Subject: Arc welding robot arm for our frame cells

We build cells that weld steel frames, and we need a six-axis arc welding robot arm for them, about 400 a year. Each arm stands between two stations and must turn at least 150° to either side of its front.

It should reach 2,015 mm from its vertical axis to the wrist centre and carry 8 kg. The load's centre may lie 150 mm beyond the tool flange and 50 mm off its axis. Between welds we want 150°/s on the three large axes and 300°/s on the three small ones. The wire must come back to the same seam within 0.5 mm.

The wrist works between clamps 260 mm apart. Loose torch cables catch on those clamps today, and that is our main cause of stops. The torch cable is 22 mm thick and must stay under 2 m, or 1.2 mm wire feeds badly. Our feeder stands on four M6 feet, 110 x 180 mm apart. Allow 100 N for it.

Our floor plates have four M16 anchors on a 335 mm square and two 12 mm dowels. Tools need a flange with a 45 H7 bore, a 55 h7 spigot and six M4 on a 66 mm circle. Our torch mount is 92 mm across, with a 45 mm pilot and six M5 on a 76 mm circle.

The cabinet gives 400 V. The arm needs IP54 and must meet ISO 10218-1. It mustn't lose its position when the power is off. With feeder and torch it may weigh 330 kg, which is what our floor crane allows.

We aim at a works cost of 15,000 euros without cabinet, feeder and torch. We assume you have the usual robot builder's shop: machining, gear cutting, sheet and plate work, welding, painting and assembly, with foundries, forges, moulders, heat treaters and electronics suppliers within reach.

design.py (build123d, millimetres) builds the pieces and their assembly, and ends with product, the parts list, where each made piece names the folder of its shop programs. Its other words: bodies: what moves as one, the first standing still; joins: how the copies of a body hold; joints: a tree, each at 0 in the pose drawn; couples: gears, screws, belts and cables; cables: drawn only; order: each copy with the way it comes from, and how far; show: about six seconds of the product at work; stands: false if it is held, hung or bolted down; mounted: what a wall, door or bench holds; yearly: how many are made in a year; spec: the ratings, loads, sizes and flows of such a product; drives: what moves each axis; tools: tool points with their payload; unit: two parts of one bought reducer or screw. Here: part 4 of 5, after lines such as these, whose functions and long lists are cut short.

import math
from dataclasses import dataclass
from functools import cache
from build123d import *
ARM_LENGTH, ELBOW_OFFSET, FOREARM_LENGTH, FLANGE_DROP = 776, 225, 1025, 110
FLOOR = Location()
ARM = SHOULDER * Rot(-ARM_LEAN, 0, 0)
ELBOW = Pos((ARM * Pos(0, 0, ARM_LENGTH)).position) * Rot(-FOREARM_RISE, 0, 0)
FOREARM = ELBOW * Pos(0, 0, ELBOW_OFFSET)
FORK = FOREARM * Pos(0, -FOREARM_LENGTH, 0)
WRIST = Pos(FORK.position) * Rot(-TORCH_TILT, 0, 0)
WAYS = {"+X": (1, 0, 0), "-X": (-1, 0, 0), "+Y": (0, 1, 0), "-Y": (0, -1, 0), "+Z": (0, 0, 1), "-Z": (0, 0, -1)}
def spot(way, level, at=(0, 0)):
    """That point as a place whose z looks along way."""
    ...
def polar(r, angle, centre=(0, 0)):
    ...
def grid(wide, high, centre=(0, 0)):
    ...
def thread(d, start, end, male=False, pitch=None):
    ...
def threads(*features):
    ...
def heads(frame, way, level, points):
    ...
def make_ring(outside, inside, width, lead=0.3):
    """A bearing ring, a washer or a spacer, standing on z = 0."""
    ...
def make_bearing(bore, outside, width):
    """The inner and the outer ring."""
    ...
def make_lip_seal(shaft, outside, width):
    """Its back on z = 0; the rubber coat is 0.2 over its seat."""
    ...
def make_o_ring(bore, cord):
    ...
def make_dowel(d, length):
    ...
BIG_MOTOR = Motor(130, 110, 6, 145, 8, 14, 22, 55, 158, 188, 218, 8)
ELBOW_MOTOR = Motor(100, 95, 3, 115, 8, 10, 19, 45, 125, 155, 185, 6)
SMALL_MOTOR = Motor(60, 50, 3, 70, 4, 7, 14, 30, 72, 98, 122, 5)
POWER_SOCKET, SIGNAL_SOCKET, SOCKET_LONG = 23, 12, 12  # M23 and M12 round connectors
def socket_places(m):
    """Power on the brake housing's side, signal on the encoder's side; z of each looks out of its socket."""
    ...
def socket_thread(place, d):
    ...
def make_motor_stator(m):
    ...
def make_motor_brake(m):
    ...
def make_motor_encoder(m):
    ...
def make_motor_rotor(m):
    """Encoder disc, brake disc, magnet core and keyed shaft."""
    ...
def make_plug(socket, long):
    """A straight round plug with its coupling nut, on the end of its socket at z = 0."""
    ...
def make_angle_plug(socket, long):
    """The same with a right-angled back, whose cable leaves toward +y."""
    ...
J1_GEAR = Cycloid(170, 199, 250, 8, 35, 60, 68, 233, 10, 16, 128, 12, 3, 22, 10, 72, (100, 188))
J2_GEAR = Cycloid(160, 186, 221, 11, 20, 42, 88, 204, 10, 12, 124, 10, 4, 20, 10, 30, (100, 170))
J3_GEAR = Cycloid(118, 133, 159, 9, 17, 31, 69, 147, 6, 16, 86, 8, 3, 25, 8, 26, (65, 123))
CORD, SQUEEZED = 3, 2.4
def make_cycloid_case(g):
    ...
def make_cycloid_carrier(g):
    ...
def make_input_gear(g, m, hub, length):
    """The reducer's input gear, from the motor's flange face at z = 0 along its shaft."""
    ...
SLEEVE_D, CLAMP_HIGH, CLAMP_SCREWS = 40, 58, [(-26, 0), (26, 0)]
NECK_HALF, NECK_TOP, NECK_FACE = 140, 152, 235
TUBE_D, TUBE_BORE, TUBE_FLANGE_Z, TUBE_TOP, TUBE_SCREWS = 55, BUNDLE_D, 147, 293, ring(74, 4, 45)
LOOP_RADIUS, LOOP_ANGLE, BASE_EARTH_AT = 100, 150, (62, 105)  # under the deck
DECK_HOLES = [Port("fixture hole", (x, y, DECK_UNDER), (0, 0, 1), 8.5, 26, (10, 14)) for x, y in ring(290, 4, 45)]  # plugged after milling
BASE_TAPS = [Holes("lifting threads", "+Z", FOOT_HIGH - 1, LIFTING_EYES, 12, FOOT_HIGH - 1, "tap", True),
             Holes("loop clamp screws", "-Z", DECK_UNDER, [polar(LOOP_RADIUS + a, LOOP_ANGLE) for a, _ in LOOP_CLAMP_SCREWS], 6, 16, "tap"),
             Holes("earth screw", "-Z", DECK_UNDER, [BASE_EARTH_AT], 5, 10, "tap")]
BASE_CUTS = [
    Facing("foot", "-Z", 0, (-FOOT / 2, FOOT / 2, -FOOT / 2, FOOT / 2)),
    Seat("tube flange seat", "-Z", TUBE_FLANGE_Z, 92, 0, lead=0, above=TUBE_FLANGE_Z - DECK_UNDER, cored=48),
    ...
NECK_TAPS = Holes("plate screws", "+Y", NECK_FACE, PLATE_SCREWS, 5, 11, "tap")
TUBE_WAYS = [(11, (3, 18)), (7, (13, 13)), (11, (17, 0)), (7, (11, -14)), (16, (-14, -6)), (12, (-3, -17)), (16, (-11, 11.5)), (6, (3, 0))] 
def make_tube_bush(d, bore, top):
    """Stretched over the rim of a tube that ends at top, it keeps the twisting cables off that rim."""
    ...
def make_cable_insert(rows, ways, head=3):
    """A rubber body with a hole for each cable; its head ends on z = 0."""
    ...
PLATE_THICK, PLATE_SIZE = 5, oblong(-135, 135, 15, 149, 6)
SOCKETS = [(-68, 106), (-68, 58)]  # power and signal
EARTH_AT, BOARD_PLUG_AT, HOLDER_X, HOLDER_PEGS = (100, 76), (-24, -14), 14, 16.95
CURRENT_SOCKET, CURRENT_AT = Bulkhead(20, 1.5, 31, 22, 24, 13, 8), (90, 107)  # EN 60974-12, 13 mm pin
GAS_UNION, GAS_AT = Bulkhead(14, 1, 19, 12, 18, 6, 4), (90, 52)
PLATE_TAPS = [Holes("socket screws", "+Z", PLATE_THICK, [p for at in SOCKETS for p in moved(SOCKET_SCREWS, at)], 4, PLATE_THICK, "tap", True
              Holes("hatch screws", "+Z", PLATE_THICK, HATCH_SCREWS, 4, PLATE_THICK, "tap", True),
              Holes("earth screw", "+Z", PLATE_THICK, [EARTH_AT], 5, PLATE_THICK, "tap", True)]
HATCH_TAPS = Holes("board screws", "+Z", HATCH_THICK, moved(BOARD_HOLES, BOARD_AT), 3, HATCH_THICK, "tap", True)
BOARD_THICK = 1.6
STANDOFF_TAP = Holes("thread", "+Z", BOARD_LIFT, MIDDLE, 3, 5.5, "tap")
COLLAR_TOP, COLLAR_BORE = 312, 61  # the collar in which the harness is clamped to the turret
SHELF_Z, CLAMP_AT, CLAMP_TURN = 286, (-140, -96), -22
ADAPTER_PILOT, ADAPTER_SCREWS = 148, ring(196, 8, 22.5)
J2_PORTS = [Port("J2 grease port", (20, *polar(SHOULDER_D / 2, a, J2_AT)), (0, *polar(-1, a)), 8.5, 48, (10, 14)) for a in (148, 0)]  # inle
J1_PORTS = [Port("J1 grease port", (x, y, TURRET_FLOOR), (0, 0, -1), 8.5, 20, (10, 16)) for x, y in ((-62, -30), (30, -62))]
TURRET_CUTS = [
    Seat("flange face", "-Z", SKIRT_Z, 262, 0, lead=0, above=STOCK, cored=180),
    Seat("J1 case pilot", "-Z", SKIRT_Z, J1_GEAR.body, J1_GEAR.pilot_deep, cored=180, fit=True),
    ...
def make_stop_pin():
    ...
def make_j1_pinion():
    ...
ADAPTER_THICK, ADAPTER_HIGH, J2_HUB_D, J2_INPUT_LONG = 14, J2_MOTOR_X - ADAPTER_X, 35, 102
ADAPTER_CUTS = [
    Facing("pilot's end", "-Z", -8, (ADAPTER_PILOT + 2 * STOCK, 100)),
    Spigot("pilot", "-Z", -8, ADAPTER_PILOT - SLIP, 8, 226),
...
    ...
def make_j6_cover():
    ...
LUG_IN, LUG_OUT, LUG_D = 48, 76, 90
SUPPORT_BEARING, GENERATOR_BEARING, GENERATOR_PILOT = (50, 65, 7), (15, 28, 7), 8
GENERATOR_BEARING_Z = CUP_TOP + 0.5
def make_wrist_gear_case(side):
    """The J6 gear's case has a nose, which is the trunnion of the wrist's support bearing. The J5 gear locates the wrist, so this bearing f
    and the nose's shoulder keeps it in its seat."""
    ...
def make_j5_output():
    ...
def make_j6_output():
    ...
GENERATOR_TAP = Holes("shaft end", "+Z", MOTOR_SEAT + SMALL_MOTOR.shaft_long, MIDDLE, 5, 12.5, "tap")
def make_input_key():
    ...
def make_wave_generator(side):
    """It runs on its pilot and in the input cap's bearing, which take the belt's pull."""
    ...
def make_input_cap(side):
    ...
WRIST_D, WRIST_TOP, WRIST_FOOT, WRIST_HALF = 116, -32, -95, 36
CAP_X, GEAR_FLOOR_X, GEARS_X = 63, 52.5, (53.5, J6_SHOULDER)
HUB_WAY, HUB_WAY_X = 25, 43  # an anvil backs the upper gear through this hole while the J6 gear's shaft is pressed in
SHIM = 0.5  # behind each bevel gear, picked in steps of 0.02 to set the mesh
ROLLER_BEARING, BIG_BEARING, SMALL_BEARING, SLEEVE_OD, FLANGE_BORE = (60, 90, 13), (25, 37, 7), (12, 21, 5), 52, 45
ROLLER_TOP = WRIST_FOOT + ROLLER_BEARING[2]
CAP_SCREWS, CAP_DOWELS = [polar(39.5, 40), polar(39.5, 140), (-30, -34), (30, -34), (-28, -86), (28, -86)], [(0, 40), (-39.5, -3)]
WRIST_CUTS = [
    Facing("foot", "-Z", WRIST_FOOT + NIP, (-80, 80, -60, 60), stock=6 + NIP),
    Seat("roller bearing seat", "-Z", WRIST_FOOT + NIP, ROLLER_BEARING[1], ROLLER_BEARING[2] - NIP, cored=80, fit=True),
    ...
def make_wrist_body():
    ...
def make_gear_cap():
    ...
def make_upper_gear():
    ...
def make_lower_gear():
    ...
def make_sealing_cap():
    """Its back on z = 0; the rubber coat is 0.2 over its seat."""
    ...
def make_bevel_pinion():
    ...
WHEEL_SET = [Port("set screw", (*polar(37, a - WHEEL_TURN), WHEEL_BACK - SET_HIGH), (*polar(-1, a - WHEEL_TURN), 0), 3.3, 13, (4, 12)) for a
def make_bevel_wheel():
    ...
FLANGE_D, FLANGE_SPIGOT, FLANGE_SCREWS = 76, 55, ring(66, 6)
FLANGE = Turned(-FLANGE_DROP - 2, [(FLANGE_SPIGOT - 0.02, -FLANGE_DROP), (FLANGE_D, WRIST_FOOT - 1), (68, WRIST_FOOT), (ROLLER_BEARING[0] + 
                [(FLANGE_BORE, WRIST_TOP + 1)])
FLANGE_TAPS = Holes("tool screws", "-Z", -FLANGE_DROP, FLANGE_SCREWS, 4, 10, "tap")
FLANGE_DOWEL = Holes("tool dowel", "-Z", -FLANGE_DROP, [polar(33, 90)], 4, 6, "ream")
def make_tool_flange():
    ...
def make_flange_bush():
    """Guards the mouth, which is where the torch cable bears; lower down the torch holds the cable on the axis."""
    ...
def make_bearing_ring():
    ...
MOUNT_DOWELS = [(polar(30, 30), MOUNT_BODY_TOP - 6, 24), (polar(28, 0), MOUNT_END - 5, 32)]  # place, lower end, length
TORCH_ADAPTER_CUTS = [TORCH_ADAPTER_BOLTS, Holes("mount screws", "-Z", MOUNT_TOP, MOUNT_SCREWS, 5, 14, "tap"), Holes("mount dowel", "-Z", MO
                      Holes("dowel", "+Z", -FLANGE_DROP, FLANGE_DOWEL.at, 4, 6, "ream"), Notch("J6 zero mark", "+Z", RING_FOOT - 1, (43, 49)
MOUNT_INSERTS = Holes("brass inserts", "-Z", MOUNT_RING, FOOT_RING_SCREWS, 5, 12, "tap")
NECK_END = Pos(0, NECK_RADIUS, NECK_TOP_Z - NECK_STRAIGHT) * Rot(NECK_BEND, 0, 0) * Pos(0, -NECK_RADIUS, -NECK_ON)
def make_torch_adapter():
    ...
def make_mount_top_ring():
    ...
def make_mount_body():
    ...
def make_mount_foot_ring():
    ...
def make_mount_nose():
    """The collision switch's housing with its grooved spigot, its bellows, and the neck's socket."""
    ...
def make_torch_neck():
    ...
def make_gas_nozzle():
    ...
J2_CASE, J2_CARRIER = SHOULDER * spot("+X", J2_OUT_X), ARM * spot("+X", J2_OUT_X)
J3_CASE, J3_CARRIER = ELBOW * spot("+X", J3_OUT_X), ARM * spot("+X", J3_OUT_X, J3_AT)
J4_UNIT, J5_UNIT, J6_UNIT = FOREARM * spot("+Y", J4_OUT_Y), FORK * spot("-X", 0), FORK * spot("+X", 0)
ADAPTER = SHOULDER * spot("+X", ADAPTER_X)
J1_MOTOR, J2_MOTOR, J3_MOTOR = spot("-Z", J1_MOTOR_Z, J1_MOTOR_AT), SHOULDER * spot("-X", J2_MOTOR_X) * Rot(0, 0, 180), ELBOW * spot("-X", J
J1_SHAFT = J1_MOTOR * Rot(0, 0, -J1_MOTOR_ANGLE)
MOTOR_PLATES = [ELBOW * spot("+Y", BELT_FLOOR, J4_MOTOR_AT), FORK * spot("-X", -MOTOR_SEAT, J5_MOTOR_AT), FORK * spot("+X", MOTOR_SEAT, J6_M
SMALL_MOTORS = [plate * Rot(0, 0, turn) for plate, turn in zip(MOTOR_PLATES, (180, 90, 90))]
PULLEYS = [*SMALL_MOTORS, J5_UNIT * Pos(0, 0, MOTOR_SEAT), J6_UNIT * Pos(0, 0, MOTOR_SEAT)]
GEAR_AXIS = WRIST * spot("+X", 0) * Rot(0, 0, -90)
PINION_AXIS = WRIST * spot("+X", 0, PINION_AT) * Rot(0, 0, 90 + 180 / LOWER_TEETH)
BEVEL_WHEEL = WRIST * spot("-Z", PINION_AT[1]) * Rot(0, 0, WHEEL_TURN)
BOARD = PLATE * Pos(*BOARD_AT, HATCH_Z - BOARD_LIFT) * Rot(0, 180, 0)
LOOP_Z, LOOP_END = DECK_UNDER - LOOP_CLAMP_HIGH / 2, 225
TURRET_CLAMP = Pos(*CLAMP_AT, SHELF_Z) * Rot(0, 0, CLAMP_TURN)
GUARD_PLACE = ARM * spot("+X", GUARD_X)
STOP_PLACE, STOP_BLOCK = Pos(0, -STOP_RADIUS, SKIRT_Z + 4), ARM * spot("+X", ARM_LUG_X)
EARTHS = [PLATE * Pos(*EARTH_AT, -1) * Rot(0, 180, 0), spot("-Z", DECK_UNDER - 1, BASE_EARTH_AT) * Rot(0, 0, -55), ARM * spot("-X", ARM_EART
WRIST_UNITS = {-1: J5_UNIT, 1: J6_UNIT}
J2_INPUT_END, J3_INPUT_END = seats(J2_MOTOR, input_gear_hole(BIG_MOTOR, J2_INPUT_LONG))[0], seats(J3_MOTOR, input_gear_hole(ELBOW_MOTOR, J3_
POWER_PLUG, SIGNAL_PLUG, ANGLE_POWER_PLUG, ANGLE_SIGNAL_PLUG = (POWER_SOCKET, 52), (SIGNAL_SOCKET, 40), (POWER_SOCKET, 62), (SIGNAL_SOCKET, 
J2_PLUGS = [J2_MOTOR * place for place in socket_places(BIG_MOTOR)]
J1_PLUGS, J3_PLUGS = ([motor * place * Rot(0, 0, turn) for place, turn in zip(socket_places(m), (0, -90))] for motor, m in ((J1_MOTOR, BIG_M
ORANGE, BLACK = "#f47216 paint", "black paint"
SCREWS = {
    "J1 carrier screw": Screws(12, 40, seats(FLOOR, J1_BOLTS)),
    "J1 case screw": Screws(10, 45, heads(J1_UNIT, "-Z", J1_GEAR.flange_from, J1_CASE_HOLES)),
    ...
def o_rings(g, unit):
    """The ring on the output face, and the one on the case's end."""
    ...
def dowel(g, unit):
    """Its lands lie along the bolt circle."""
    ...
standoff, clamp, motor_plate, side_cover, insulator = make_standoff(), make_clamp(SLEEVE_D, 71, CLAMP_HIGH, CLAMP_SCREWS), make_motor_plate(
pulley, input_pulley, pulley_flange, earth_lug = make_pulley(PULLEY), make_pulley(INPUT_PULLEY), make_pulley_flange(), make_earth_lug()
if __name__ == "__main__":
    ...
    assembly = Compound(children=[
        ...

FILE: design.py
        J1_MOTOR * Pos(0, 0, SQUEEZED / 2) * make_o_ring(BIG_MOTOR.pilot, CORD),  # Motor O ring-1
        ADAPTER * Pos(0, 0, -SQUEEZED / 2) * make_o_ring(ADAPTER_PILOT, CORD),  # Adapter O ring-1
        STOP_PLACE * make_stop_pin(),  # Stop pin-1
        *[motor * make_motor_stator(BIG_MOTOR) for motor in (J1_MOTOR, J2_MOTOR)],  # Large stator
        *[motor * make_motor_rotor(BIG_MOTOR) for motor in (J1_SHAFT, J2_MOTOR)],  # Large rotor
        *[motor * make_motor_brake(BIG_MOTOR) for motor in (J1_MOTOR, J2_MOTOR)],  # Large brake
        *[motor * make_motor_encoder(BIG_MOTOR) for motor in (J1_MOTOR, J2_MOTOR)],  # Large encoder
        J1_SHAFT * make_j1_pinion(),  # J1 pinion-1
        J1_SHAFT * Pos(0, 0, BIG_MOTOR.shaft_long + 0.5) * make_ring(30, 8.4, 3),  # Pinion washer-1
        J2_PLUGS[0] * make_plug(*POWER_PLUG),  # Power plug-1
        J2_PLUGS[1] * make_plug(*SIGNAL_PLUG),  # Signal plug-1
        *[plugs[0] * make_angle_plug(*ANGLE_POWER_PLUG) for plugs in (J1_PLUGS, J3_PLUGS)],  # Angled power plug
        *[plugs[1] * make_angle_plug(*ANGLE_SIGNAL_PLUG) for plugs in (J1_PLUGS, J3_PLUGS)],  # Angled signal plug
        J2_CASE * make_cycloid_case(J2_GEAR),  # J2 case-1
        J2_CARRIER * make_cycloid_carrier(J2_GEAR),  # J2 carrier-1
        J2_MOTOR * make_input_gear(J2_GEAR, BIG_MOTOR, J2_HUB_D, J2_INPUT_LONG),  # J2 input gear-1
        J2_INPUT_END * make_ring(13, 8.7, 1, 0),  # J2 seal washer-1
        o_rings(J2_GEAR, J2_CARRIER)[0],  # J2 output O ring-1
        o_rings(J2_GEAR, J2_CASE)[1],  # J2 case O ring-1
        ADAPTER * make_motor_adapter(),  # Motor adapter-1
        ADAPTER * Pos(0, 0, ADAPTER_HIGH - BIG_MOTOR.pilot_high - 10) * Rot(180, 0, 0) * make_lip_seal(J2_HUB_D, 52, 7),  # J2 input seal-1
        ARM * make_lower_arm(),  # Lower arm-1
        STOP_BLOCK * make_stop_block(),  # Stop block-1
        *[place * clamp for place in (TURRET_CLAMP, *heads(ARM, "-X", CLAMP_PAD_X, [(0, z) for z in ARM_CLAMPS]))],  # Sleeve clamp
        GUARD_PLACE * make_cable_guard(),  # Cable guard-1
        J3_CASE * make_cycloid_case(J3_GEAR),  # J3 case-1
        J3_CARRIER * make_cycloid_carrier(J3_GEAR),  # J3 carrier-1
        J3_MOTOR * make_input_gear(J3_GEAR, ELBOW_MOTOR, J3_HUB_D, J3_INPUT_LONG),  # J3 input gear-1
        J3_INPUT_END * make_ring(10, 6.7, 1, 0),  # J3 seal washer-1
        o_rings(J3_GEAR, J3_CARRIER)[0],  # J3 output O ring-1
        o_rings(J3_GEAR, J3_CASE)[1],  # J3 case O ring-1
        dowel(J3_GEAR, J3_CARRIER),  # J3 dowel-1
        ELBOW * make_elbow_housing(),  # Elbow housing-1
        J3_MOTOR * Pos(0, 0, ELBOW_MOTOR.pilot_high + 8) * make_lip_seal(J3_HUB_D, 47, 7),  # J3 input seal-1
        J3_MOTOR * make_motor_stator(ELBOW_MOTOR),  # J3 stator-1
        J3_MOTOR * make_motor_rotor(ELBOW_MOTOR),  # J3 rotor-1
        J3_MOTOR * make_motor_brake(ELBOW_MOTOR),  # J3 brake-1
        J3_MOTOR * make_motor_encoder(ELBOW_MOTOR),  # J3 encoder-1
        ELBOW * spot("+X", GLAND_X, GLAND_AT) * make_gland_plate(),  # Gland plate-1
        ELBOW * spot("-X", GLAND_X + GLAND_THICK, GLAND_AT) * make_grommet(GLAND_HOLE, GLAND_THICK, [(d, (y, -z)) for d, (y, z) in GLAND_WAYS]),  # Gland grommet-1
        ELBOW * make_junction_box(),  # Junction box-1
        ELBOW * Pos(*OUTLET_AT, 0) * make_sleeve_cuff(),  # Sleeve cuff-1
        ELBOW * spot("-Y", BOX_OUTLET.mouth[1], BOX_OUTLET.mouth[::2]) * make_grommet(BOX_OUTLET.d, BOX_WALL + 1, BOX_WAYS),  # Box grommet-1
        ELBOW * spot("+X", BOX_END_X - LID_THICK) * make_box_lid(),  # Box lid-1
        ELBOW * make_connector_block(),  # Connector block-1
        J4_UNIT * make_j4_case(),  # J4 circular spline-1
        J4_UNIT * make_j4_output(),  # J4 flexspline-1
        J4_UNIT * make_j4_generator(),  # J4 wave generator-1
        J4_UNIT * make_input_tube(),  # Input tube-1
        J4_UNIT * Pos(0, 0, J4_BEARING_Z) * make_bearing(*J4_BEARING)[0],  # Input bearing inner-1
        J4_UNIT * Pos(0, 0, J4_BEARING_Z) * make_bearing(*J4_BEARING)[1],  # Input bearing outer-1
        J4_UNIT * make_guide_tube(),  # Guide tube-1
        J4_UNIT * make_tube_bush(GUIDE_D, GUIDE_BORE, GUIDE_TOP),  # Guide bush-1
        MOTOR_PLATES[0] * make_motor_plate(J4_PLATE),  # J4 motor plate-1
        *[place * motor_plate for place in MOTOR_PLATES[1:]],  # Motor plate
        *[motor * make_motor_stator(SMALL_MOTOR) for motor in SMALL_MOTORS],  # Small stator
        *[motor * make_motor_rotor(SMALL_MOTOR) for motor in SMALL_MOTORS],  # Small rotor
        *[motor * make_motor_brake(SMALL_MOTOR) for motor in SMALL_MOTORS],  # Small brake
        *[motor * make_motor_encoder(SMALL_MOTOR) for motor in SMALL_MOTORS],  # Small encoder
        *[place * pulley for place in PULLEYS[:3]],  # Pulley
        *[place * input_pulley for place in PULLEYS[3:]],  # Input pulley
        *[place * Pos(0, 0, PULLEY_END) * pulley_flange for place in PULLEYS],  # Pulley flange
        ELBOW * make_belt("Y", BELT_FLOOR + BELT_FROM, (J4_AT, J4_PULLEY_TEETH), (J4_MOTOR_AT, PULLEY_TEETH)),  # J4 belt-1
        FORK * make_belt("X", -MOTOR_SEAT - BELT_FROM - BELT_WIDE, ((0, 0), PULLEY_TEETH), (J5_MOTOR_AT, PULLEY_TEETH)),  # J5 belt-1
        FORK * make_belt("X", MOTOR_SEAT + BELT_FROM, ((0, 0), PULLEY_TEETH), (J6_MOTOR_AT, PULLEY_TEETH)),  # J6 belt-1
        ELBOW * make_belt_cover(),  # Belt cover-1
        FOREARM * spot("-Y", BELT_COVER_END) * make_grommet(GROMMET_HOLE, COVER_WALL, LINER_WAYS),  # Cover grommet-1
        FOREARM * Pos(0, 0, BRACKET_TOP - BRACKET_THICK) * make_feeder_bracket(),  # Feeder bracket-1
        *[FOREARM * Pos(*at, BRACKET_TOP) * insulator for at in FEEDER_FEET],  # Insulator
        FOREARM * make_feeder(),  # Wire feeder-1
        FOREARM * make_gas_valve(),  # Gas valve-1
        FOREARM * spot("-Y", FEEDER_Y[0]) * make_torch_plug(),  # Torch plug-1
        FOREARM * make_forearm_tube(),  # Forearm tube-1
        *[FOREARM * spot("+X", x) * side_cover for x in (TUBE_HALF, -TUBE_HALF - SIDE_THICK)],  # Side cover
        FOREARM * spot("-Y", TUBE_FRONT + 8, ROOT_DOWEL[0]) * make_dowel(6, 16),  # Root dowel-1
        FOREARM * make_lead_plug(),  # Lead plug-1
        FORK * make_fork(),  # Fork-1
        FORK * spot("+Y", ROOT_FRONT) * make_cable_insert([(ROOT_BORE + 4, 0), (ROOT_BORE + 0.2, 15)], LINER_WAYS, 16),  # Root bush-1
        FORK * make_j5_cover(),  # J5 cover-1
        FORK * make_j6_cover(),  # J6 cover-1
        J5_UNIT * make_wrist_gear_case(-1),  # J5 circular spline-1
        WRIST * spot("-X", 0) * make_j5_output(),  # J5 flexspline-1
        J5_UNIT * make_wave_generator(-1),  # J5 wave generator-1
        J6_UNIT * make_wrist_gear_case(1),  # J6 circular spline-1
        GEAR_AXIS * make_j6_output(),  # J6 flexspline-1
        J6_UNIT * make_wave_generator(1),  # J6 wave generator-1
        J5_UNIT * make_input_cap(-1),  # J5 input cap-1
        J6_UNIT * make_input_cap(1),  # J6 input cap-1
        *[unit * Pos(0, 0, GENERATOR_BEARING_Z) * make_bearing(*GENERATOR_BEARING)[0] for unit in WRIST_UNITS.values()],  # Generator bearing inner
        *[unit * Pos(0, 0, GENERATOR_BEARING_Z) * make_bearing(*GENERATOR_BEARING)[1] for unit in WRIST_UNITS.values()],  # Generator bearing outer
        *[unit * make_input_key() for unit in WRIST_UNITS.values()],  # Input key
        WRIST * make_wrist_body(),  # Wrist body-1
        WRIST * make_gear_cap(),  # Gear cap-1
        *[WRIST * spot("+X", CAP_X - 5, at) * make_dowel(3, 10) for at in CAP_DOWELS],  # Cap dowel
        GEAR_AXIS * make_upper_gear(),  # Upper gear-1
        PINION_AXIS * make_lower_gear(),  # Lower gear-1
        PINION_AXIS * Pos(0, 0, GEARS_X[1]) * make_ring(14.5, SMALL_BEARING[0] + 0.1, CAP_X - GEARS_X[1], 0),  # Shim-1
        PINION_AXIS * make_bevel_pinion(),  # Bevel pinion-1
        BEVEL_WHEEL * make_bevel_wheel(),  # Bevel wheel-1
        PINION_AXIS * Pos(0, 0, GEAR_FLOOR_X - BIG_BEARING[2] - SHIM) * make_ring(28, BIG_BEARING[0] + 0.1, SHIM, 0),  # Pinion shim-1
        WRIST * Pos(0, 0, ROLLER_TOP) * make_ring(68, SLEEVE_OD + 0.1, SHIM, 0),  # Wheel shim-1
        PINION_AXIS * Pos(0, 0, GEAR_FLOOR_X - BIG_BEARING[2]) * make_bearing(*BIG_BEARING)[0],  # Wrist bearing inner-1
        PINION_AXIS * Pos(0, 0, GEAR_FLOOR_X - BIG_BEARING[2]) * make_bearing(*BIG_BEARING)[1],  # Wrist bearing outer-1
        GEAR_AXIS * Pos(0, 0, LUG_OUT - SUPPORT_BEARING[2]) * make_bearing(*SUPPORT_BEARING)[0],  # Support bearing inner-1
        GEAR_AXIS * Pos(0, 0, LUG_OUT - SUPPORT_BEARING[2]) * make_bearing(*SUPPORT_BEARING)[1],  # Support bearing outer-1
        WRIST * spot("-X", LUG_OUT - SUPPORT_BEARING[2] - 0.5) * make_lip_seal(SUPPORT_BEARING[0], 58, 4),  # Cap seal-1
        WRIST * spot("+X", HUB_WAY_X) * make_sealing_cap(),  # Sealing cap-1
        PINION_AXIS * Pos(0, 0, CAP_X) * make_bearing(*SMALL_BEARING)[0],  # Pinion bearing inner-1
        PINION_AXIS * Pos(0, 0, CAP_X) * make_bearing(*SMALL_BEARING)[1],  # Pinion bearing outer-1
        WRIST * Pos(0, 0, WRIST_FOOT) * make_bearing(*ROLLER_BEARING)[0],  # Roller bearing inner-1
        WRIST * Pos(0, 0, WRIST_FOOT) * make_bearing(*ROLLER_BEARING)[1],  # Roller bearing outer-1
        WRIST * make_tool_flange(),  # Tool flange-1
        WRIST * Pos(0, 0, FLANGE.bore[0][1]) * make_flange_bush(),  # Flange bush-1
        WRIST * make_bearing_ring(),  # Bearing ring-1
        WRIST * Pos(0, 0, WRIST_FOOT - 6) * make_lip_seal(FLANGE_D, 84, 4),  # Flange seal-1
        WRIST * spot("-Z", WRIST_TOP) * make_lip_seal(SLEEVE_OD, 62, 5),  # Sleeve seal-1
        WRIST * Pos(*FLANGE_DOWEL.at[0], -FLANGE_DROP - 6) * make_dowel(4, 12),  # Tool dowel-1
        WRIST * make_torch_adapter(),  # Torch adapter-1
        WRIST * make_mount_top_ring(),  # Mount top ring-1
        WRIST * make_mount_body(),  # Mount body-1
        WRIST * make_mount_foot_ring(),  # Mount foot ring-1
        WRIST * Pos(*MOUNT_DOWELS[0][0], MOUNT_DOWELS[0][1]) * make_dowel(4, MOUNT_DOWELS[0][2]),  # Mount dowel-1
        WRIST * Pos(*MOUNT_DOWELS[1][0], MOUNT_DOWELS[1][1]) * make_dowel(4, MOUNT_DOWELS[1][2]),  # Switch dowel-1
        WRIST * make_mount_nose(),  # Collision switch-1
        WRIST * make_torch_neck(),  # Torch neck-1
        WRIST * NECK_END * make_gas_nozzle(),  # Gas nozzle-1
        *SCREWS["J1 carrier screw"].copies(),  # J1 carrier screw
        *SCREWS["J1 case screw"].copies(),  # J1 case screw
        *SCREWS["Tube screw"].copies(),  # Tube screw
        *SCREWS["Deck plug"].copies(),  # Deck plug
        *SCREWS["Loop clamp screw"].copies(),  # Loop clamp screw
        *SCREWS["Hatch screw"].copies(),  # Hatch screw
        *SCREWS["Plate screw"].copies(),  # Plate screw
        *SCREWS["Socket screw"].copies(),  # Socket screw
        *SCREWS["Earth screw"].copies(),  # Earth screw
        *SCREWS["Board screw"].copies(),  # Board screw
        *SCREWS["Pinion screw"].copies(),  # Pinion screw
        *SCREWS["Large motor screw"].copies(),  # Large motor screw
        *SCREWS["Grease plug"].copies(),  # Grease plug
        *SCREWS["J2 case screw"].copies(),  # J2 case screw
        *SCREWS["J2 input screw"].copies(),  # J2 input screw
        *SCREWS["J3 input screw"].copies(),  # J3 input screw
        *SCREWS["Adapter screw"].copies(),  # Adapter screw
        *SCREWS["J2 output screw"].copies(),  # J2 output screw
        *SCREWS["J3 output screw"].copies(),  # J3 output screw
        *SCREWS["Stop screw"].copies(),  # Stop screw
        *SCREWS["Blanking screw"].copies(),  # Blanking screw
        *SCREWS["Spare screw"].copies(),  # Spare screw
        *SCREWS["Drain plug"].copies(),  # Drain plug
        *SCREWS["Clamp screw"].copies(),  # Clamp screw
        *SCREWS["Guard screw"].copies(),  # Guard screw
        *SCREWS["Tie screw"].copies(),  # Tie screw
        *SCREWS["J3 case screw"].copies(),  # J3 case screw
        *SCREWS["J3 motor screw"].copies(),  # J3 motor screw
        *SCREWS["Port screw"].copies(),  # Port screw
        *SCREWS["Gland screw"].copies(),  # Gland screw
        *SCREWS["Box screw"].copies(),  # Box screw
        *SCREWS["Lid screw"].copies(),  # Lid screw
        *SCREWS["Block screw"].copies(),  # Block screw
        *SCREWS["J4 case screw"].copies(),  # J4 case screw
        *SCREWS["J4 hub screw"].copies(),  # J4 hub screw
        *SCREWS["J4 output screw"].copies(),  # J4 output screw
        *SCREWS["Small motor screw"].copies(),  # Small motor screw
        *SCREWS["Tension screw"].copies(),  # Tension screw
        *SCREWS["Pulley screw"].copies(),  # Pulley screw
        *SCREWS["Belt cover screw"].copies(),  # Belt cover screw
        *SCREWS["Bracket screw"].copies(),  # Bracket screw
        *SCREWS["Feeder screw"].copies(),  # Feeder screw
        *SCREWS["Feeder case screw"].copies(),  # Feeder case screw
        *SCREWS["Lead plug screw"].copies(),  # Lead plug screw
        *SCREWS["Side cover screw"].copies(),  # Side cover screw
        *SCREWS["Root screw"].copies(),  # Root screw
        *SCREWS["Fork cover screw"].copies(),  # Fork cover screw
        *SCREWS["Wrist gear screw"].copies(),  # Wrist gear screw
        *SCREWS["J5 output screw"].copies(),  # J5 output screw
        *SCREWS["Cap screw"].copies(),  # Cap screw
        *SCREWS["Wheel set screw"].copies(),  # Wheel set screw
        *SCREWS["Ring screw"].copies(),  # Ring screw
        *SCREWS["Tool screw"].copies(),  # Tool screw
        *SCREWS["Mount screw"].copies(),  # Mount screw
        *SCREWS["Foot ring screw"].copies(),  # Foot ring screw
        *SCREWS["Switch set screw"].copies(),  # Switch set screw
        *SCREWS["Neck set screw"].copies(),  # Neck set screw
    ])


# ---------------------------------------------------------------- the product
def made(folder, material, finish, *features, **more):
    return {"folder": folder, "material": material, "finish": finish, **({"threads": found} if (found := threads(*features)) else {}), **more}


def bought(name, finish, grams, *features, material="steel", more_threads=()):
    found = threads(*features) + list(more_threads)
    return {"bought": name, "finish": finish, "material": material, "grams": grams, **({"threads": found} if found else {})}


def servo(prefix, name, m, grams):
    """The four parts of one motor, with their shares of its mass."""
    sockets = [[], []] if m is SMALL_MOTOR else [socket_thread(place, d) for place, d in zip(socket_places(m), (POWER_SOCKET, SIGNAL_SOCKET))]
    return {f"{prefix} stator": bought(name, BLACK, round(0.6 * grams)), f"{prefix} rotor": bought(name, "steel", round(0.24 * grams), m.tapped()),
            f"{prefix} brake": bought(name, BLACK, round(0.13 * grams), more_threads=sockets[0]),
            f"{prefix} encoder": bought(name, "black plastic", round(0.03 * grams), more_threads=sockets[1], material="aluminium")}


def plug(name, socket_d, grams):
    return bought(name, "nickel", grams, material="zinc", more_threads=[thread(socket_d, (0, 0, 2 - SOCKET_LONG), (0, 0, 0), pitch=1)])


def seal(name, grams):
    return bought(f"radial shaft seal {name}", "black rubber", grams, material="rubber NBR")


def every(name, first=1, last=None):
    return [f"{name}-{k}" for k in range(first, (last or len(SCREWS[name].places)) + 1)]


def one(*names):
    return [name if name[-1].isdigit() else f"{name}-1" for name in names]


def motor_parts(prefix, k, *parts):
    return [f"{prefix} {part}-{k}" for part in parts or ("stator", "brake", "encoder")]


def at(frame, *xyz):
    return [round(v, 3) for v in (frame * Pos(*xyz)).position]


def toward(frame, way):
    return [round(v, 6) for v in (frame * Pos(*(WAYS[way] if isinstance(way, str) else Vector(way).normalized()))).position - frame.position]


def hinge(name, on, moves, frame, way="+Z", turn=None):
    return {"name": name, "type": "hinge", "on": on, "moves": moves, "at": at(frame, 0, 0, 0), "axis": toward(frame, way), **({"range": turn} if turn else {})}


def put(names, frame, way, travel):
    return {"put": one(names) if isinstance(names, str) and names[0] != "@" else [names] if isinstance(names, str) else names, "from": toward(frame, way), "travel": travel}


def drive_in(name, first=1, last=None, more=15):
    """Screws go in along their own axis."""
    return put(every(name, first, last), SCREWS[name].places[first - 1], "+Z", SCREWS[name].length + more)


def group(name, first, *steps):
    return {"group": name, "steps": [{"put": one(first) if isinstance(first, str) else first}, *steps]}


def stations(body, frame):
    """Gives the points of a cable's way on that body, each with the way in which it runs there."""
    return lambda x, y, z, way: [body, at(frame, x, y, z), toward(frame, way)]


def route(d, *through, finish="black rubber"):
    return {"d": d, "finish": finish, "through": list(through)}


def small_drive(k):
    """A wrist motor on its plate, with its pulley."""
    frame = SMALL_MOTORS[k - 1]
    return group(f"motor {k + 3}", f"Motor plate-{k - 1}" if k > 1 else "J4 motor plate", put(motor_parts("Small", k) + [f"Small rotor-{k}"], frame, "-Z", 40), drive_in("Small motor screw", 4 * k - 3, 4 * k, 130),
                 put(f"Pulley-{k}", frame, "+Z", 35))


def earth_stud(k):
    return [*(put(f"{name}-{k}", EARTHS[k - 1], "+Z", 10) for name in ("Toothed lock washer", "Earth lug", "Plain washer")), drive_in("Earth screw", k, k)]


def wrist_input(k, unit, *screws):
    """Bearing and wave generator are pressed into the input cap on the bench. The three slide into the wrist gear as one, and then the pulley is set."""
    name = f"J{k + 4} input cap"
    return [group(name, name, put([f"Generator bearing {ring}-{k}" for ring in ("inner", "outer")], unit, "-Z", 12), put(f"J{k + 4} wave generator", unit, "-Z", 30)),
            put(f"@{name}", unit, "+Z", 30), drive_in("Wrist gear screw", *screws),
            put(f"Input key-{k}", unit, "+X", 6), put(f"Input pulley-{k}", unit, "+Z", 20)]


def close_belt(name, frame, *pulleys):
    return [put(name, frame, "+Z", 60), *(step for k in pulleys for step in (put(f"Pulley flange-{k}", frame, "+Z", 60), drive_in("Pulley screw", k, k)))]


IRON, CAST_ALUMINIUM, ALUMINIUM, LID_ALUMINIUM, EPDM = "ductile iron", "aluminium A356", "aluminium 6061-T6", "aluminium 5052-H32", "rubber EPDM"  # A356 comes from the foundry heat-treated to T6
SHEET, MILD_STEEL, PLATE_STEEL, ALLOY_STEEL, GEAR_STEEL = "steel DC01", "mild steel S235", "structural steel S355", "alloy steel 42CrMo4", "case-hardening steel 16MnCr5"
RV120C, RV125N, RV42N = "hollow cycloidal reducer RV-120C 36.75:1, 1176 N m, main bearing 3920 N m", "cycloidal reducer RV-125N 121:1, 1225 N m", "cycloidal reducer RV-42N 126:1, 412 N m"
WAVE4, WAVE5 = "hollow strain wave reducer size 32 50:1 with crossed roller bearing, 76 N m", "flat strain wave reducer size 20 80:1 with crossed roller bearing, 28 N m"
WAVE6, MOUNT = "flat strain wave reducer size 14 30:1 with crossed roller bearing and output shaft, 4 N m", "insulated hollow torch mount 92 mm"
J1_RATIO, J2_RATIO, J3_RATIO, J4_RATIO, J5_RATIO, J6_RATIO = 36.75, 121, 126, 50, 80, 30

on_base, on_turret, on_arm, on_elbow = stations("base", FLOOR), stations("turret", FLOOR), stations("lower arm", ARM), stations("elbow", ELBOW)
on_barrel, on_forearm, on_fork, on_wrist, on_flange = stations("elbow", FOREARM), stations("forearm", FOREARM), stations("forearm", FORK), stations("wrist", WRIST), stations("flange", WRIST)
SOCKET_BACK, SLEEVE_X, SLEEVE_Z, SLEEVE_WAY = NECK_FACE + PLATE_THICK - 14, CLAMP_PAD_X - CLAMP_HIGH / 2, SHELF_Z + CLAMP_HIGH / 2, (*polar(1, CLAMP_TURN - 90), 0)
(_, POWER_Z), (_, SIGNAL_Z) = SOCKETS
GUIDE_MOUTH, GUIDE_END, LINER_START = J4_OUT_Y + GUIDE_TOP + 8, J4_OUT_Y + GUIDE_TUBE.start - 12, BELT_COVER_END + 16
LOOP = [(*polar(along, LOOP_ANGLE + 90, polar(LOOP_RADIUS, LOOP_ANGLE)), LOOP_Z, LOOP_ANGLE + 90, 0) for along in (-20, 20)]  # the bundle's middle in x, y and z, its heading and its fall
LOOP += [(*polar(112, 215), 94, 300, 17), (*polar(124, 265), 64, 348, 11), (*polar(135, 315), 51, 40, 2), (141, 0, 50, 90, 0), (83, 59, 50, 180, 0), (*polar(60, LOOP_END - 180), 50, LOOP_END, 0)]


def from_base(way, x, z, y=SOCKET_BACK):
    """From the back of a socket through the clamp under the deck, round the base in a free loop, and up the tube to the insert in the turret's collar. J1 twists 0.9 m of cable."""
    d, place = TUBE_WAYS[way]
    frames = [Pos(*middle) * Rot(0, 0, heading) * Rot(0, 90 + fall, 0) * Rot(0, 0, -LOOP_END) for *middle, heading, fall in LOOP]
    return [d, on_base(x, y, z, "-Y"), *(stations("base", frame)(*place, 0, "+Z") for frame in frames), on_base(*place, 110, "+Z"), on_turret(*place, COLLAR_TOP + 3, "+Z")]


def at_sleeve(along, across=0, up=0):
    return on_turret(*polar(along, CLAMP_TURN - 90, polar(across, CLAMP_TURN, CLAMP_AT)), SLEEVE_Z + up, SLEEVE_WAY)


def at_plug(body, place, plug, angled=False):
    return stations(body, place)(0, plug[1], 0.65 * 1.45 * plug[0], "-Y") if angled else stations(body, place)(0, 0, plug[1], "-Z")


def to_gland(way, y, z):
    """From the connector block, down the hollow strut and out through the gland plate."""
    d, hole = GLAND_WAYS[way]
    return [d, on_elbow(BLOCK_FACE, y, z, "+X"), on_elbow(-56, y, z, (1, 0.1, -0.2)), on_elbow(GLAND_X - 2, GLAND_AT[0] + hole[0], GLAND_AT[1] + hole[1], "+X")]

def at_lead_plug(end, pole, way):
    return on_forearm(LEAD_PLUG_X + 17 + pole[0], LEAD_PLUG_Y[end], sum(LEAD_PLUG_Z) / 2 + pole[1], way)


def to_forearm(y, z, way, turn, pole):
    """From the connector block into the belt cover, round into the guide tube beside the liner, and on to the lead plug."""
    (x0, z0), (x1, z1) = way, polar(LEAD_RADIUS, turn)
    return [on_barrel(BLOCK_FACE, y, z, "+X"), on_barrel(-92, y, z, "+X"), on_barrel(x0, BELT_FRONT - 8, z0, "+Y"), on_barrel(x0, GUIDE_MOUTH, z0, "+Y"),
            on_barrel((x0 + x1) / 2, GUIDE_MOUTH + math.dist(way, (x1, z1)) / 2, (z0 + z1) / 2, (x1 - x0, 0, z1 - z0)), on_barrel(x1, GUIDE_MOUTH, z1, "-Y"), on_forearm(x1, GUIDE_END, z1, "-Y"),
            at_lead_plug(1, pole, "-Y")]


def to_fork(pole):
    """From the lead plug to the motors' room."""
    x, z = pole[0] / 2, LEAD_WAY[0][1] + pole[1] / 2
    return [at_lead_plug(0, pole, "-Y"), on_forearm(x, TUBE_FRONT + 44, z, "-Y"), on_fork(x, 377, z, "-Y")]


def to_feeder(way, y):
    """From the connector block, out through the rear wall of the junction box."""
    (d, (_, up)), (x, wall, z) = BOX_WAYS[way], BOX_OUTLET.mouth
    return [d, on_elbow(BLOCK_FACE, y, z + up, "+X"), on_elbow(x, wall - 8, z + up, "+Y"), on_elbow(x, wall + 10, z + up, "+Y")]


POLES = grid(11.2, 11.2)  # of the lead plug

# The cabinet and the welding set are left out, with their fuses; their cables and gas hose end at the connector plate.
# The power socket's earth is wired to studs on that plate and on the base; the arm's harness earths the lower arm's stud, and each power lead its motor and through it that link.
# Rails: 400 V three-phase, 16 A, for six servo drivers; 24 V 6 A for the brakes; 5 V 1 A for the encoders; 3.3 V from the backup board's 3.6 V cell; 24 V 5 A and 350 A at 60 % from the welding set.
# J1, J2: drivers of 7 A, 21 A peak, on 40 A poles; brakes 24 V 0.9 A; 11 mm leads of 4 x 2.5 + 2 x 0.75 mm2, and 7 mm encoder leads.
# J3: driver of 4.5 A, 13.5 A peak, on 40 A poles; brake 24 V 0.7 A; through the arm's harnesses and the connector block, then an 11 mm lead of 4 x 1.5 + 2 x 0.75 mm2 and a 7 mm encoder lead.
# J4, J5, J6: drivers of 1.4 A, 4.5 A peak, on 10 A poles; brakes 24 V 0.3 A; the same way, then 5 mm ETFE leads of 4 x 0.75 + 2 x 0.2 mm2 and 5 mm encoder leads.
# The J4 motor's own leads plug into the connector block, and those of J5 and J6 into the lead plug.
# The stop buttons on pendant and cell, and the collision switch, open the safety relay, which takes torque off all drivers and drops the brakes.
# Feeder motor (24 V 4 A), its tachometer, the gas valve (24 V 0.2 A) and the collision switch: through the arm's signal harness and the connector block, then an 8 mm lead.
# Welding current: current socket, 16 mm cable of 70 mm2, feeder, torch cable, contact tip; it returns through the fixture. Gas: union, 6 mm hose, valve, torch cable, nozzle.
CABLES = [
    route(*from_base(0, 68, POWER_Z), on_turret(20, 22, 358, (0.6, 0.3, 0.7)), on_turret(41, 70, 378, "+Y"), on_turret(41, 170, 348, "+Y"), on_turret(5, 214, 345, (-1, 0.1, 0.15)),
          at_plug("turret", J1_PLUGS[0], ANGLE_POWER_PLUG, True)),
    route(*from_base(1, 76, SIGNAL_Z), on_turret(28, 10, 410, (0.2, 0.1, 1)), on_turret(42, 90, 486, (0, 1, 0.4)), on_turret(42, 146, 504, (0, 1, 0.2)), at_plug("turret", J1_PLUGS[1], ANGLE_SIGNAL_PLUG, True)),
    route(*from_base(2, 84, POWER_Z), on_turret(58, 2, 354, (1, 0, 0.15)), on_turret(172, -40, 392, (1, -0.7, 0)), on_turret(250, -140, 358, (0.35, -1, 0)),
          at_plug("turret", J2_PLUGS[0], POWER_PLUG), finish="#b4b7ba rubber"),
    route(*from_base(3, 86, SIGNAL_Z), on_turret(58, -12, 358, (1, 0, 0.15)), on_turret(176, -24, 388, (1, -0.4, 0)), on_turret(286, -135, 372, (0.4, -1, 0)),
          at_plug("turret", J2_PLUGS[1], SIGNAL_PLUG), finish="#b4b7ba rubber"),
    *(route(1.8, stations("base", BOARD)(BOARD_PLUG_AT[0], BOARD_PLUG_AT[1] + 2.5 * (k - 1.5), BOARD_THICK + 7, "+Z"), on_base(24, 196, 64 + 2.5 * k, "+X"), on_base(44, SOCKET_BACK, 62 + 2.5 * k, "+Y"),
            finish=f"{colour} rubber") for k, colour in enumerate(("black", "red", "yellow", "white"))),
    route(3.5, on_base(44, SOCKET_BACK, POWER_Z - 13, "-Y"), on_base(-8, 180, 86, "-X"), on_base(-66, 212, EARTH_AT[1], "+Y"), stations("base", EARTHS[0])(16, 0, 2.6, "-X"), finish="#9acd32 rubber"),
    route(3.5, on_base(92, SOCKET_BACK, POWER_Z + 10, "-Y"), on_base(88, 172, 119, "-Y"), stations("base", EARTHS[1])(16, 0, 2.6, "-X"), finish="#9acd32 rubber"),
    route(3.5, stations("lower arm", EARTHS[2])(16, 0, 2.6, "+X"), on_arm(-200, -28, 376, (-0.6, 0, -1)), on_arm(SLEEVE_X + 6, -10, ARM_CLAMPS[1] + 20, (-0.3, 0.6, -1)), finish="#9acd32 rubber"),
    # the arm's power and signal harnesses and the gas hose, and the sleeve in which they go on to the connector block
    route(*from_base(4, 50, POWER_Z), on_turret(-66, 8, 368, (-1, 0.2, 0)), on_turret(-122, -14, 340, (-0.45, -0.75, -0.5)), at_sleeve(-24, -7, 3)),
    route(*from_base(5, 58, SIGNAL_Z), on_turret(-46, -14, 356, "-X"), on_turret(-102, -34, 328, (-0.6, -0.6, -0.5)), at_sleeve(-24, 9, -3)),
    route(*from_base(7, -GAS_AT[0], GAS_AT[1], NECK_FACE + PLATE_THICK - GAS_UNION.tail), on_turret(-44, -6, 384, "-X"), at_sleeve(-24, 5, 10)),
    # the soft sleeve, in which the three leads above lie loose up to the elbow
    route(SLEEVE_D, at_sleeve(-24), at_sleeve(16), on_turret(-193, -254, 377, (-0.21, -0.53, 0.82)), on_arm(-217, -27, 6, (0, 0.04, 1)), *(on_arm(SLEEVE_X, 0, z, "+Z") for z in (150, *ARM_CLAMPS)),
          on_arm(-210, 87, 481, (-0.08, 0.69, 0.72)), on_arm(-219, 68, 681, (0.03, -0.81, 0.58)),  # the bow that J3 draws out
          on_elbow(*OUTLET_AT, OUTLET_Z - 4, "+Z"), on_elbow(*OUTLET_AT, BLOCK_Z[0], "+Z")),
    # the welding cable; the ties that hold it to the two clamps on the arm aren't drawn
    route(*from_base(6, -CURRENT_AT[0], CURRENT_AT[1], NECK_FACE + PLATE_THICK - CURRENT_SOCKET.tail), on_turret(-70, 30, 374, (-1, 0.2, 0)), on_turret(-188, -80, 324, (-0.37, -0.93, -0.25)), on_turret(-215, -215, 300, (-0.1, -1, 0.1)),
          on_turret(-222, -300, 410, "+Z"), on_arm(-220, -62, -6, (0, 0.04, 1)), *(on_arm(SLEEVE_X, -44, z, "+Z") for z in (150, *ARM_CLAMPS)), on_elbow(-216, -82, 90, (0, 0.25, 1)),
          on_elbow(-190, 60, 200, (0.25, 1, 0.1)), on_barrel(FEEDER_X[0] - 24, *FEEDER_CURRENT_AT, "+X")),
    # the feeder's lead and the gas hose
    route(*to_feeder(0, -138), on_barrel(-136, 130, 20, (0.15, 1, 0.2)), on_barrel(FEEDER_X[0] - 24, *FEEDER_PLUG_AT, "+X")),
    route(*to_feeder(1, -136), on_barrel(-112, 110, 60, (0.4, 1, 0.4)), on_barrel(22, FEEDER_Y[0] - 14, VALVE_AT[1] + 8, "+X")),
    # J3 and J4
    route(*to_gland(0, -150, 168), at_plug("elbow", J3_PLUGS[0], ANGLE_POWER_PLUG, True)),
    route(*to_gland(1, -136, 160), on_elbow(130, -36, 112, (1, 0.8, 0.3)), on_elbow(190, 54, 110, (0.6, 0.7, -0.4)), on_elbow(228, 66, 78, (0.35, -0.45, -0.8)),
          at_plug("elbow", J3_PLUGS[1], ANGLE_SIGNAL_PLUG, True)),
    route(*to_gland(2, -127, 160), on_elbow(98, -122, 128, (0.55, -0.55, 0.65)), stations("elbow", SMALL_MOTORS[0])(0, -31.5, -85, "+Y")),
    route(*to_gland(3, -132, 168), on_elbow(96, -142, 128, (0.55, -0.65, 0.55)), stations("elbow", SMALL_MOTORS[0])(0, -26.6, -110, "+Y")),
    # J5 and J6
    route(5, *to_forearm(-150, -16, (-53, -2.8), 180, POLES[2])),
    route(5, *to_forearm(-150, -8, (-53, 2.8), 155, POLES[3])),
    route(5, *to_forearm(-158, -2, (-28.9, 44.5), 130, POLES[1])),
    route(5, *to_forearm(-142, -2, (-24.1, 47.3), 105, POLES[0])),
    route(5, *to_fork(POLES[1]), on_fork(12, 353.5, 78, (0.5, -0.25, 0.85))),
    route(5, *to_fork(POLES[0]), on_fork(38, 349, 76, (0.8, -0.3, 0.5))),
    route(5, *to_fork(POLES[2]), on_fork(22, 356, 49, "+X"), on_fork(54, 326, 54, (0, -1, 0.2)), on_fork(30, 284, 72, (-1, 0, 0.2)), on_fork(-12, 279, 78, (-1, -0.25, 0))),
    route(5, *to_fork(POLES[3]), on_fork(26, 357, 49, (1, -0.1, 0)), on_fork(60, 324, 52, (0, -1, 0.1)), on_fork(32, 284, 62, (-1, 0, 0.1)), on_fork(-37, 274, 70, (-1, -0.4, 0))),
    # the torch cable: to its liner, in the liner up to the top of the arch, and down to the torch; and the collision switch's lead beside it
    route(TORCH_CABLE_D, on_barrel(0, FEEDER_Y[0] - TORCH_PLUG_LONG, 0, "-Y"), on_barrel(0, LINER_START, 0, "-Y"), finish="#3a3d42 rubber"),
    route(LINER_D, on_barrel(0, LINER_START, 0, "-Y"), on_barrel(0, GUIDE_MOUTH, 0, "-Y"), on_forearm(0, GUIDE_END, 0, "-Y"), on_fork(0, ROOT_FRONT - 16, 0, "-Y"), on_fork(0, 262, -3, "-Y"),
          on_fork(0, 174, 24, (0, -1, 0.65)), on_fork(0, 70, 76, (0, -1, -0.05)), finish="#26282b rubber"),
    route(TORCH_CABLE_D, on_fork(0, 70, 76, (0, -1, -0.05)), on_wrist(0, -6, WRIST_TOP + 6, "-Z"), on_flange(0, 0, -250, "-Z"), finish="#3a3d42 rubber"),
    route(SENSOR_LEAD_D, on_barrel(34, FEEDER_Y[0], 22, "-Y"), on_barrel(LEAD_RADIUS + 1, BELT_COVER_END + 6, 0, "-Y"), on_barrel(LEAD_RADIUS, GUIDE_MOUTH, 0, "-Y"), on_forearm(LEAD_RADIUS, GUIDE_END, 0, "-Y"),
          on_fork(LEAD_RADIUS + 1, ROOT_FRONT - 16, 0, "-Y"), on_fork(17, 262, 2, "-Y"), on_fork(17, 174, 29, (0, -1, 0.65)), on_fork(16, 68, 83, (0, -1, -0.05)),
          on_wrist(14.5, -6, WRIST_TOP + 6, "-Z"), on_flange(13.5, 0, -250, "-Z"), finish="#8d939b rubber"),
    route(4, on_barrel(VALVE_AT[0], FEEDER_Y[0] - 26, VALVE_AT[1] - 8, "-Y"), on_barrel(VALVE_AT[0], FEEDER_Y[0] - 52, VALVE_AT[1] - 44, "-Z"), on_barrel(VALVE_AT[0], FEEDER_Y[0], VALVE_AT[1] - 90, "+Y")),
    route(13, on_barrel(0, FEEDER_Y[1] + 22, 0, "+Y"), on_barrel(30, 564, -65, (0.25, 0.65, -0.7)), stations("elbow", FLOOR)(315, 1200, 584, "+X"), on_base(490, 1200, 960, (0.04, 0, 1)),
          on_base(610, 1200, 1674, (0.8, 0, 0.6)), finish="#b3222b rubber"),
]


product = {
    "name": "Six-axis hollow-wrist arc welding robot, 2015 mm, 8 kg",
    "yearly": 400,
    "pieces": {
        "Base": made("base", IRON, "#232427 paint", *BASE_CUTS, NECK_TAPS, *DECK_HOLES, *BASE_TAPS),
        "Cable tube": made("cable_tube", MILD_STEEL, "zinc steel"),
        "Connector plate": made("connector_plate", MILD_STEEL, BLACK, *PLATE_TAPS),
        "Hatch": made("hatch", MILD_STEEL, BLACK, HATCH_TAPS),
        "Hatch gasket": made("hatch_gasket", EPDM, "black rubber"),
        "Backup board": made("backup_board", "FR4", "green"),
        "Turret": made("turret", IRON, ORANGE, *TURRET_CUTS, *J1_PORTS, *J2_PORTS),
        "Stop pin": made("stop_pin", ALLOY_STEEL, "blackened steel", threads=[thread(20, (0, 0, 5), (0, 0, 25), True)]),
        "J1 pinion": made("j1_pinion", GEAR_STEEL, "steel"),
        "Motor adapter": made("motor_adapter", IRON, ORANGE, *ADAPTER_CUTS),
        "Lower arm": made("lower_arm", IRON, ORANGE, *ARM_CUTS, *ARM_SPARES),
        "Stop block": made("stop_block", PLATE_STEEL, ORANGE),
        "Cable guard": made("cable_guard", MILD_STEEL, BLACK, *GUARD_TAPS),
        "Elbow housing": made("elbow_housing", CAST_ALUMINIUM, ORANGE, *ELBOW_CUTS, *ELBOW_PORTS, BARREL_PORT, *ELBOW_TAPS, *ELBOW_FIXTURE_HOLES),
        "Gland plate": made("gland_plate", LID_ALUMINIUM, BLACK),
        "Junction box": made("junction_box", CAST_ALUMINIUM, ORANGE, *BOX_CUTS),
        "Box lid": made("box_lid", LID_ALUMINIUM, ORANGE),
        "Input tube": made("input_tube", ALUMINIUM, "aluminium", INPUT_TUBE_TAPS),
        "Guide tube": made("guide_tube", MILD_STEEL, "zinc steel"),
        "J4 motor plate": made("j4_motor_plate", MILD_STEEL, "zinc steel", MOTOR_PLATE_TAPS),
        "Motor plate": made("motor_plate", MILD_STEEL, "zinc steel", MOTOR_PLATE_TAPS),
        "Pulley": made("pulley", ALUMINIUM, "aluminium"),
        "Input pulley": made("input_pulley", ALUMINIUM, "aluminium"),
        "Pulley flange": made("pulley_flange", SHEET, "zinc steel"),
        "Belt cover": made("belt_cover", CAST_ALUMINIUM, ORANGE),
        "Feeder bracket": made("feeder_bracket", PLATE_STEEL, BLACK),
        "Forearm tube": made("forearm_tube", CAST_ALUMINIUM, ORANGE, *FOREARM_CUTS, *FOREARM_PORTS),
        "Side cover": made("side_cover", LID_ALUMINIUM, ORANGE),
        "Fork": made("fork", CAST_ALUMINIUM, ORANGE, *FORK_CUTS, *FORK_PORTS, *FORK_TOOLING),
        "J5 cover": made("j5_cover", CAST_ALUMINIUM, ORANGE),
        "J6 cover": made("j6_cover", CAST_ALUMINIUM, ORANGE),
        "J5 input cap": made("j5_input_cap", ALUMINIUM, "aluminium"),
        "J6 input cap": made("j6_input_cap", ALUMINIUM, "aluminium"),
        "Wrist body": made("wrist_body", CAST_ALUMINIUM, ORANGE, *WRIST_CUTS),
        "Gear cap": made("gear_cap", ALUMINIUM, ORANGE),
        "Upper gear": made("upper_gear", GEAR_STEEL, "steel"),
        "Lower gear": made("lower_gear", GEAR_STEEL, "steel"),
        "Tool flange": made("tool_flange", ALLOY_STEEL, "blackened steel", FLANGE_TAPS),
        "Bearing ring": made("bearing_ring", ALUMINIUM, ORANGE),
        "Torch adapter": made("torch_adapter", ALUMINIUM, "#1c1d1f paint", *TORCH_ADAPTER_CUTS),
        **servo("Large", "AC servo motor, 130 frame, 400 V 2.4 kW 11.5 N m, 3500 rpm at most, with thermal protector, 24 V brake and 23 bit absolute encoder", BIG_MOTOR, 12500),
        **servo("J3", "AC servo motor, 100 frame, 400 V 1.5 kW 4.8 N m, 5000 rpm at most, with thermal protector, 24 V brake and 23 bit absolute encoder", ELBOW_MOTOR, 5800),
        **servo("Small", "AC servo motor, 60 frame, 400 V 400 W 1.27 N m, 6000 rpm at most, with thermal protector, 24 V brake and 23 bit absolute encoder", SMALL_MOTOR, 1600),
        "J1 carrier": bought(RV120C, "steel", 10500, J1_GEAR.tapped()),
        "J1 case": bought(RV120C, "blackened steel", 7000),
        "J1 centre gear": bought(RV120C, "steel", 2300),
        "J2 carrier": bought(RV125N, "steel", 9200, J2_GEAR.tapped()),
        "J2 case": bought(RV125N, "blackened steel", 4700),
        "J2 input gear": bought(RV125N, "steel", 420),
        "J3 carrier": bought(RV42N, "steel", 4500, J3_GEAR.tapped()),
        "J3 case": bought(RV42N, "blackened steel", 1800),
        "J3 input gear": bought(RV42N, "steel", 240),
        "J4 circular spline": bought(WAVE4, "steel", 1600, J4_CASE_TAPS),
        "J4 flexspline": bought(WAVE4, "steel", 900),
        "J4 wave generator": bought(WAVE4, "steel", 600),
        "J5 circular spline": bought(WAVE5, "steel", 120),
        "J5 flexspline": bought(WAVE5, "steel", 270),
        "J5 wave generator": bought(WAVE5, "steel", 130, GENERATOR_TAP),
        "J6 circular spline": bought(WAVE6, "steel", 150),
        "J6 flexspline": bought(WAVE6, "steel", 170),
        "J6 wave generator": bought(WAVE6, "steel", 80, GENERATOR_TAP),
        "Bevel pinion": bought("hardened bevel pinion shaft, module 1.5, 20 teeth, lapped with its wheel", "steel", 110),
        "Bevel wheel": bought("hardened bevel wheel, module 1.5, 50 teeth, bore 52, lapped with its pinion", "steel", 200, *WHEEL_SET),
        "J4 belt": bought("timing belt HTD 395-5M-9", "black rubber", 15, material="rubber CR"),
        "J5 belt": bought("timing belt HTD 780-5M-9", "black rubber", 29, material="rubber CR"),
        "J6 belt": bought("timing belt HTD 635-5M-9", "black rubber", 24, material="rubber CR"),
        "Input bearing inner": bought("ball bearing 6813-2RS 65 x 85 x 10", "steel", 45),
        "Input bearing outer": bought("ball bearing 6813-2RS 65 x 85 x 10", "steel", 85),
        "Centre gear bearing inner": bought("ball bearing 6814 70 x 90 x 10", "steel", 50),
        "Centre gear bearing outer": bought("ball bearing 6814 70 x 90 x 10", "steel", 90),
        "Support bearing inner": bought("ball bearing 6810-2RS 50 x 65 x 7", "steel", 18),
        "Support bearing outer": bought("ball bearing 6810-2RS 50 x 65 x 7", "steel", 34),
        "Generator bearing inner": bought("ball bearing 6902-2RS 15 x 28 x 7", "steel", 5),
        "Generator bearing outer": bought("ball bearing 6902-2RS 15 x 28 x 7", "steel", 11),
        "Wrist bearing inner": {"bought": "BEARING 6805"},
        "Wrist bearing outer": {"bought": "BEARING 6805"},
        "Pinion bearing inner": {"bought": "BEARING 6801"},
        "Pinion bearing outer": {"bought": "BEARING 6801"},
        "Roller bearing inner": bought("crossed roller bearing RB6013 60 x 90 x 13", "steel", 100),
        "Roller bearing outer": bought("crossed roller bearing RB6013 60 x 90 x 13", "steel", 200),
        "Tube seal": seal("DIN 3760 55 x 72 x 8", 25),
        "J2 input seal": seal("DIN 3760 35 x 52 x 7", 14),
        "J3 input seal": seal("DIN 3760 30 x 47 x 7", 12),
        "Flange seal": seal("76 x 84 x 4, slim series", 6),
        "Cap seal": seal("50 x 58 x 4, slim series", 4),
        "Sealing cap": bought("end cover seal 25 x 4, steel with a rubber coat", "black rubber", 3, material="rubber NBR"),
        "Sleeve seal": seal("52 x 62 x 5, slim series", 7),
        **{f"J{k} {where} O ring": {"bought": f"ORING {bore}x{CORD}"} for k, g in enumerate((J1_GEAR, J2_GEAR, J3_GEAR), 1) for where, bore in zip(("output", "case"), g.rings)},
        **{f"{name} O ring": {"bought": f"ORING {bore}x{CORD}"} for name, bore in (("Tube", TUBE_D), ("Motor", BIG_MOTOR.pilot), ("Adapter", ADAPTER_PILOT))},
        "J2 seal washer": bought("bonded seal washer 8.7 x 13 x 1", "zinc steel", 0.5),
        "J3 seal washer": bought("bonded seal washer 6.7 x 10 x 1", "zinc steel", 0.3),
        "Large dowel": bought("hardened diamond locating pin 10 x 20, press-in", "steel", 10),
        "J3 dowel": bought("hardened diamond locating pin 8 x 16, press-in", "steel", 5),
        "Root dowel": {"bought": "ISO2338 6x16"},
        "Tool dowel": {"bought": "ISO2338 4x12"},
        "Mount dowel": {"bought": "ISO2338 4x24"},
        "Switch dowel": {"bought": "ISO2338 4x32"},
        "Cap dowel": {"bought": "ISO2338 3x10"},
        "Pinion washer": bought("shaft end washer 8.4 x 30 x 3", "blackened steel", 15),
        "Shim": bought("spacer ring 12 x 14.5 x 1", "steel", 0.4),  # picked to preload the pinion's two bearings
        "Pinion shim": bought("ground shim 25 x 28 x 0.5", "steel", 0.5),
        "Wheel shim": bought("ground shim 52 x 68 x 0.5", "steel", 6),
        "Input key": bought("parallel key DIN 6885 A 5 x 5 x 10", "steel", 1.8),
        "Standoff": bought("hexagon standoff M3 x 8, male and female", "brass", 2, STANDOFF_TAP, material="brass", more_threads=[thread(3, (0, 0, 0), (0, 0, -4), True)]),
        "Power socket": bought("heavy-duty bulkhead connector size 10B, modular, keyed, 9 poles of 40 A, 12 of 10 A and earth, 690 V", "grey paint", 190, material="aluminium"),
        "Signal socket": bought("heavy-duty bulkhead connector size 10B, keyed, 42 poles and earth, 250 V 10 A", "grey paint", 190, material="aluminium"),
        "Current socket": bought("insulated welding panel socket 50-70, 400 A", "black plastic", 95, material="brass", more_threads=CURRENT_SOCKET.threads(True)),
        "Current socket nut": bought("insulating locknut M20 x 1.5", "black plastic", 5, material="PA6-GF30", more_threads=CURRENT_SOCKET.threads(False)),
        "Gas union": bought("push-in bulkhead union 6 mm, M14 x 1", "nickel", 28, material="brass", more_threads=GAS_UNION.threads(True)),
        "Gas union nut": bought("locknut M14 x 1", "nickel", 4, material="brass", more_threads=GAS_UNION.threads(False)),
        "Toothed lock washer": bought("toothed lock washer DIN 6798 A 5.3", "zinc steel", 0.3),  # it bites through the paint; its teeth aren't drawn
        "Plain washer": {"bought": "ISO7089 M5", "finish": "zinc steel"},
        "Earth lug": bought("ring terminal M5, 2.5 mm2", "nickel", 2, material="copper"),
        "Power plug": plug("M23 servo power plug, straight, keyed, 630 V 30 A", POWER_SOCKET, 120),
        "Signal plug": plug("M12 encoder plug, straight, keyed", SIGNAL_SOCKET, 30),
        "Angled power plug": plug("M23 servo power plug, angled, keyed, 630 V 30 A", POWER_SOCKET, 150),
        "Angled signal plug": plug("M12 encoder plug, angled, keyed", SIGNAL_SOCKET, 35),
        "Sleeve clamp": bought("pipe clamp DIN 3015-1 group 5, 40 mm", "black plastic", 65, material="PP"),
        "Loop clamp": bought("pipe clamp DIN 3015-1 group 6, 50 mm", "black plastic", 85, material="PP"),
        "Loop clamp insert": bought("slit cable clamp grommet 50 mm, eight cables", "black rubber", 45, material="rubber EPDM"),
        "Cover grommet": bought("slit cable entry grommet 48 mm, two cables", "black rubber", 15, material="rubber EPDM"),
        "Root bush": bought("slit conduit bush 50 mm, two cables", "black rubber", 50, material="rubber EPDM"),
        "Box grommet": bought("slit cable entry grommet 25 mm, two cables", "black rubber", 6, material="rubber EPDM"),
        "Sleeve cuff": bought("conduit cuff 40 mm", "black rubber", 6, material="rubber EPDM"),
        "Tube bush": bought("tube end bush 55 mm", "black rubber", 7, material="TPU"),
        "Foot bush": bought("tube end bush 50 mm, to plug in", "black rubber", 5, material="TPU"),
        "Guide bush": bought("tube end bush 44 mm", "black rubber", 4, material="TPU"),
        "Cable clamp insert": bought("slit cable clamp grommet 61 mm, eight cables", "black rubber", 40, material="rubber EPDM"),
        "Gland grommet": bought("slit cable entry grommet 38 mm, four cables", "black rubber", 11, material="rubber EPDM"),
        "Flange bush": bought("cable bush 45 x 42 x 12", "black plastic", 4, material="PA6"),
        "Insulator": bought("insulating standoff M6, male and female", "black plastic", 25, FOOT_TAP, material="bakelite", more_threads=[thread(6, (0, 0, FOOT_LONG), (0, 0, FOOT_LONG + 8), True)]),
        "Wire feeder": bought("robot wire feeder, four rolls, 24 V 90 W", "#2c3038 paint", 5800, FEEDER_TAPS, FEEDER_CASE_TAPS, more_threads=FEEDER_THREADS),
        "Gas valve": bought("shielding gas valve 24 V 5 W with hose nipple", "nickel", 450, material="brass", more_threads=[{**FEEDER_THREADS[1], "male": True}]),
        "Torch plug": bought("central torch connector 350 A", "black plastic", 350, material="brass", more_threads=[thread(30, (0, 0, 0), (0, 0, -10), True, 1.5)]),
        "Connector block": bought("modular harness connector, keyed, 60 poles, 500 V 16 A, with a pneumatic contact", "grey plastic", 220, BLOCK_TAPS, material="PC"),
        "Lead plug": bought("keyed four-way motor connector in an earthed metal shell, with strain relief, 28 poles, 500 V 10 A", "nickel", 75, material="zinc"),
        "Mount top ring": bought(MOUNT, "aluminium", 150, material="aluminium"),
        "Mount body": bought(MOUNT, "black plastic", 230, MOUNT_INSERTS, material="phenolic laminate"),
